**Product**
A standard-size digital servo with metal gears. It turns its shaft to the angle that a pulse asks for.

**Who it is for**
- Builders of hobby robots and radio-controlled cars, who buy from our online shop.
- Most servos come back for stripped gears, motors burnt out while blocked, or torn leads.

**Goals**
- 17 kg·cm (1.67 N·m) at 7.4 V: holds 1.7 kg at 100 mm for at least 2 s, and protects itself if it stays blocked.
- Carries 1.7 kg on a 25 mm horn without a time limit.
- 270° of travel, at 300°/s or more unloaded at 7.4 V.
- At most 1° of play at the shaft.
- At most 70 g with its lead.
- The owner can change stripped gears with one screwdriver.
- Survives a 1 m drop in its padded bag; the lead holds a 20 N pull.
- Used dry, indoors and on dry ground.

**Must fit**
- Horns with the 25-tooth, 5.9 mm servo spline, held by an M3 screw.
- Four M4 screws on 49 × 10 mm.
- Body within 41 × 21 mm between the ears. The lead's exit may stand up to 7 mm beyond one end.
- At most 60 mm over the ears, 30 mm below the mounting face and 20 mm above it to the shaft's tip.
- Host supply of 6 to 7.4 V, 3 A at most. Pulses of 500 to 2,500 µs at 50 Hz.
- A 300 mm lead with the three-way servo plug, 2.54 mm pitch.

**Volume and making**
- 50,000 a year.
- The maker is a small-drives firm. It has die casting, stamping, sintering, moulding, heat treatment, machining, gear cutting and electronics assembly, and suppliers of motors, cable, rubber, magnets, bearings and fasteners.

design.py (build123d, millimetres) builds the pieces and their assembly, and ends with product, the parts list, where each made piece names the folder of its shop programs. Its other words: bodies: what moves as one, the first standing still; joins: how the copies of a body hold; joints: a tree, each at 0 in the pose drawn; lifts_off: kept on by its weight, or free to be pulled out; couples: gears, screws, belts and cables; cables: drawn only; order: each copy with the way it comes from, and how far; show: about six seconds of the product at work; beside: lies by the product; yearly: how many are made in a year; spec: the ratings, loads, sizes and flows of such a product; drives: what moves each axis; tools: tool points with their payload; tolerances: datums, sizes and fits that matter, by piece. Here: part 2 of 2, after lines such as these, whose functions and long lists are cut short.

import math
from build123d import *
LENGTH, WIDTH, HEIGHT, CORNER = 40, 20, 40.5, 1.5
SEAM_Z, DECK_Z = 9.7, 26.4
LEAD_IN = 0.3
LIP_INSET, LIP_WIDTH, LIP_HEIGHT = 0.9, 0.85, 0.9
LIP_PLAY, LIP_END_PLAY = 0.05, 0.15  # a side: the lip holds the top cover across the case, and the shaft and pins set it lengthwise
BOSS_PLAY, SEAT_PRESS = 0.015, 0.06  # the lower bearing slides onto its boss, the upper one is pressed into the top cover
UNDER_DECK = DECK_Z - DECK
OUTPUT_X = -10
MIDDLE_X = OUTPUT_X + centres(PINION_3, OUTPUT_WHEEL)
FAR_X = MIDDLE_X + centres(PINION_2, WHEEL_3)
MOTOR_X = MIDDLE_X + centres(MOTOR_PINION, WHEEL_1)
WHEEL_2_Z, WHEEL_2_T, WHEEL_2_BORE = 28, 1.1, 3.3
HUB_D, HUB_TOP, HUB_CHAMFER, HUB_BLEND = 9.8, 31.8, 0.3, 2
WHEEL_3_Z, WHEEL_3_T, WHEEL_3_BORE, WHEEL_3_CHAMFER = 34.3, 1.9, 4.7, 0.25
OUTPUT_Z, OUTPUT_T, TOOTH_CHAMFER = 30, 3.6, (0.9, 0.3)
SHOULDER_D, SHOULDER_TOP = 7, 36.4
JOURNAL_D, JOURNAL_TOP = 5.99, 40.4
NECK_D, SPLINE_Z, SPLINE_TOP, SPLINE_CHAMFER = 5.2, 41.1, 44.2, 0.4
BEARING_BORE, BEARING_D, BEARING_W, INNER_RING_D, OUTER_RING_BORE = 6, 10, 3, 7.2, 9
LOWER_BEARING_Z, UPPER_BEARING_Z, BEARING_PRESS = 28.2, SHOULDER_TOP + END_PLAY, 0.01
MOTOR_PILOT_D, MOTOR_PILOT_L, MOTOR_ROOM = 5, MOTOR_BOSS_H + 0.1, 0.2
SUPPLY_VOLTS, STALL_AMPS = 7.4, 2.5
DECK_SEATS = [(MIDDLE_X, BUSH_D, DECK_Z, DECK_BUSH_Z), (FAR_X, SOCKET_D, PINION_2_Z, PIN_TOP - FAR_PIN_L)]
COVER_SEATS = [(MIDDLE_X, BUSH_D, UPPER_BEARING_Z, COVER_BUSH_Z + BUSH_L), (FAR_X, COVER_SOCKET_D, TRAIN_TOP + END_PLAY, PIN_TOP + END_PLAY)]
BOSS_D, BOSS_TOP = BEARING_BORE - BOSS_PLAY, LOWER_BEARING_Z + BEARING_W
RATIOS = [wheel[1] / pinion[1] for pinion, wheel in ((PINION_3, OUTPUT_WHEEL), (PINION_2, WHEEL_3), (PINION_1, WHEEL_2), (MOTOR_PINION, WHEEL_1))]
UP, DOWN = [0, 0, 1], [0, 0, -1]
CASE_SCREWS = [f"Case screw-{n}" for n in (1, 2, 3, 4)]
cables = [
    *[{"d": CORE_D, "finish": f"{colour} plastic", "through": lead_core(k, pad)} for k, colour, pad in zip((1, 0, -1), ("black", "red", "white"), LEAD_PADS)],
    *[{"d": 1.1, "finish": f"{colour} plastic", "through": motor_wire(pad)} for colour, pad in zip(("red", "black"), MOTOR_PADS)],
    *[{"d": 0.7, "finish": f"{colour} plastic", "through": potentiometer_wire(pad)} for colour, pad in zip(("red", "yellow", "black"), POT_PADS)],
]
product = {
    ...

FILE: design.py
    "bodies": {
        "case": ["Middle case-1"],
        "output": ["Output gear-1", "Bearing outer ring-1", "Potentiometer post-1"],
        "gear 3": ["Gear 3 wheel-1", "Gear 3 pinion-1"],
        "gear 2": ["Gear 2 wheel-1", "Gear 2 pinion-1"],
        "gear 1": ["Gear 1 wheel-1", "Gear 1 pinion-1"],
        "rotor": ["Motor rotor-1", "Motor pinion-1"],
    },
    "joins": [
        *[[f"Gear {n} wheel-1", f"Gear {n} pinion-1", "press"] for n in (1, 2, 3)],
        ["Motor pinion-1", "Motor rotor-1", "press"],
        ["Middle case-1", "Bottom cover-1", "rests"],  # between the tongues, while the case screws are out; closed, they clamp all three case parts
        # The middle pin and the lower bearing slide home and lift out by hand; the closed case shuts each in
        ["Middle pin-1", "Middle case-1", "rests"],
        ["Bearing inner ring-1", "Middle case-1", "rests"],
        ["Far pin-1", "Middle case-1", "press"],
        ["Pin bush-1", "Middle case-1", "press"],
        ["Pin bush-2", "Top cover-1", "press"],
        ["Bearing outer ring-1", "Output gear-1", "press"],
        ["Bearing outer ring-2", "Top cover-1", "press"],
    ],
    "joints": [
        # The range is the controller's; unpowered, the shaft turns right round
        {"name": "output", "type": "hinge", "on": "case", "moves": "output", "at": [OUTPUT_X, 0, OUTPUT_Z], "axis": UP, "range": [-135, 135]},
        # With the top cover off, gear 3 lifts off its pin, and gear 2 after it; the cover's pad and bush hold them to 0.2 of end play
        {"name": "gear 3", "type": "hinge", "on": "case", "moves": "gear 3", "at": [MIDDLE_X, 0, WHEEL_3_Z], "axis": UP, "lifts_off": True},
        {"name": "gear 2", "type": "hinge", "on": "case", "moves": "gear 2", "at": [FAR_X, 0, HUB_TOP], "axis": UP},
        {"name": "gear 1", "type": "hinge", "on": "case", "moves": "gear 1", "at": [MIDDLE_X, 0, WHEEL_2_Z], "axis": UP},
        {"name": "rotor", "type": "hinge", "on": "case", "moves": "rotor", "at": [MOTOR_X, 0, UNDER_DECK], "axis": UP},
    ],
    "couples": [
        {"follows": "gear 3", "drive": "output", "ratio": -RATIOS[0], "between": ["Gear 3 pinion-1", "Output gear-1"]},
        {"follows": "gear 2", "drive": "gear 3", "ratio": -RATIOS[1], "between": ["Gear 2 pinion-1", "Gear 3 wheel-1"]},
        {"follows": "gear 1", "drive": "gear 2", "ratio": -RATIOS[2], "between": ["Gear 1 pinion-1", "Gear 2 wheel-1"]},
        {"follows": "rotor", "drive": "gear 1", "ratio": -RATIOS[3], "between": ["Motor pinion-1", "Gear 1 wheel-1"]},
    ],
    # Behind the bridge and shunt the motor stalls at 2.5 A and 8.8 mNm: x 275 x 0.69 (worn grease; 0.8 fresh) = 1.67 N m, a third of it lasting.
    # 17200 rpm / 275 = 375 degrees a second
    "drives": [{"joint": "output", "by": ["Motor stator-1", "Motor rotor-1"], "rated": 0.55, "peak": 1.67, "speed": 375, "brake": False}],
    # On the longest horn, 25 mm, the payload asks 0.42 N m and is carried for good; at 100 mm it is the 17 kg cm stall, held for 3 s.
    # The horn is the user's, so the load stands on the spline
    "tools": [{"on": "Output gear-1", "at": [OUTPUT_X, 0, SPLINE_TOP], "payload_kg": 1.7}],
    "cables": cables,
    "beside": ["Top cover-1", "Bearing inner ring-2", "Bearing outer ring-2", "Pin bush-2", *CASE_SCREWS],
    "order": [
        {"put": ["Middle case-1"]},
        {"put": ["Pin bush-1", "Far pin-1"], "from": UP, "travel": 12},
        *[{"group": f"gear {n}", "steps": [{"put": [f"Gear {n} wheel-1"]}, {"put": [f"Gear {n} pinion-1"], "from": way, "travel": 8}]} for n, way in ((1, UP), (2, UP), (3, DOWN))],
        # Gear 1 slides in flat through the lip's gap and onto the bush, and the middle pin is dropped through it
        {"put": ["@gear 1"], "path": [[0, 0, 0.1], [0, 22, 0]]},
        {"put": ["Middle pin-1"], "from": UP, "travel": 20},
        # On the bench the lead is drawn through the grommet and bonded in it with instant glue, and lead, motor and potentiometer are soldered to the board.
        # The board hangs outside the case on its wires while the motor and the potentiometer are screwed in
        {"group": "motor", "steps": [{"put": ["Motor stator-1", "Motor rotor-1"]}, {"put": ["Motor pinion-1"], "from": UP, "travel": 5}]},
        {"put": ["@motor"], "from": DOWN, "travel": 25},
        {"put": [f"Motor screw with thread lock-{n}" for n in (1, 2)], "from": UP, "travel": 18},
        {"put": ["Potentiometer body-1", "Potentiometer post-1"], "from": DOWN, "travel": 35},
        {"put": ["Potentiometer screw-1", "Potentiometer screw-2"], "from": DOWN, "travel": 25},
        {"put": ["Control board-1"], "from": DOWN, "travel": 12},
        {"group": "bottom", "steps": [{"put": ["Bottom cover-1"]}, {"put": ["Grommet-1"], "from": UP, "travel": 10}]},
        {"put": ["@bottom"], "from": DOWN, "travel": 12},
        {"group": "output", "steps": [{"put": ["Output gear-1"]}, {"put": ["Bearing inner ring-1", "Bearing outer ring-1"], "from": DOWN, "travel": 6}]},
        # A centre pulse sets the post's angle; the bearing pilots the gear on the boss, and fingers push its slot over the post
        {"put": ["@output"], "from": UP, "travel": 12},
        {"put": ["@gear 2"], "from": UP, "travel": 18},
        {"put": ["@gear 3"], "from": UP, "travel": 18},
        {"group": "top", "steps": [{"put": ["Top cover-1"]}, {"put": ["Bearing inner ring-2", "Bearing outer ring-2"], "from": DOWN, "travel": 16}, {"put": ["Pin bush-2"], "from": DOWN, "travel": 16}]},
        # The order ends with the servo open. The maker goes on to grease teeth and pins with white lithium grease NLGI 2, fit the top cover and drive the case screws from below
        {"put": ["@top"], "from": UP, "travel": 50},
        {"put": CASE_SCREWS, "from": UP, "travel": 50},
        {"put": ["Plug-1"], "from": UP, "travel": 50},
    ],
    "show": [{"move": {"output": 135}, "seconds": 1.5}, {"move": {"output": -135}, "seconds": 2.5}, {"move": {"output": 45}, "seconds": 1.4}, {"move": {"output": 0}, "seconds": 0.6}],
    # 60 g is the closed servo with its lead; about 7 g of that lies beside it here, and the lead is 3 g
    "spec": {"grams": 60, "volts": SUPPLY_VOLTS, "mates": [["Output gear-1", "M3"]]},
    "tolerances": {
        # The pins' seats and the motor's pilot set the gears' centres; their datums are the case's joint, the output bearing's seat and the lip
        "Middle case": {"datums": [[OUTPUT_X, WIDTH / 3, DECK_Z], [OUTPUT_X - BOSS_D / 2, 0, LOWER_BEARING_Z + 1], [0, LIP_INSET - WIDTH / 2, DECK_Z + LIP_HEIGHT / 2]],
                        "features": [{"at": [OUTPUT_X - BOSS_D / 2, 0, LOWER_BEARING_Z + 1], "size": "js7"},
                                     *[{"at": [x + d / 2, 0, floor + 1], "size": "JS8", "position": 0.03} for x, d, _, floor in DECK_SEATS],
                                     {"at": [MOTOR_X + MOTOR_PILOT_D / 2, 0, UNDER_DECK + 2 * LEAD_IN], "position": 0.04}]},
        "Top cover": {"datums": [[LENGTH / 2 + 1, 0, DECK_Z], [OUTPUT_X + (BEARING_D - SEAT_PRESS) / 2, 0, UPPER_BEARING_Z + 1], [0, WIDTH / 2 - LIP_INSET + LIP_PLAY, DECK_Z + LIP_HEIGHT / 2]],
                      "features": [{"at": [x + d / 2, 0, floor - 1], "size": "JS8", "position": 0.03} for x, d, _, floor in COVER_SEATS]},
        # The lower bearing's seat and the upper one's journal
        "Output gear": {"features": [{"at": [(BEARING_D - BEARING_PRESS) / 2, 0, BEARING_W / 2], "size": "JS7"}, {"at": [JOURNAL_D / 2, 0, SHOULDER_TOP + 1 - LOWER_BEARING_Z], "size": "js6"}]},
    },
}
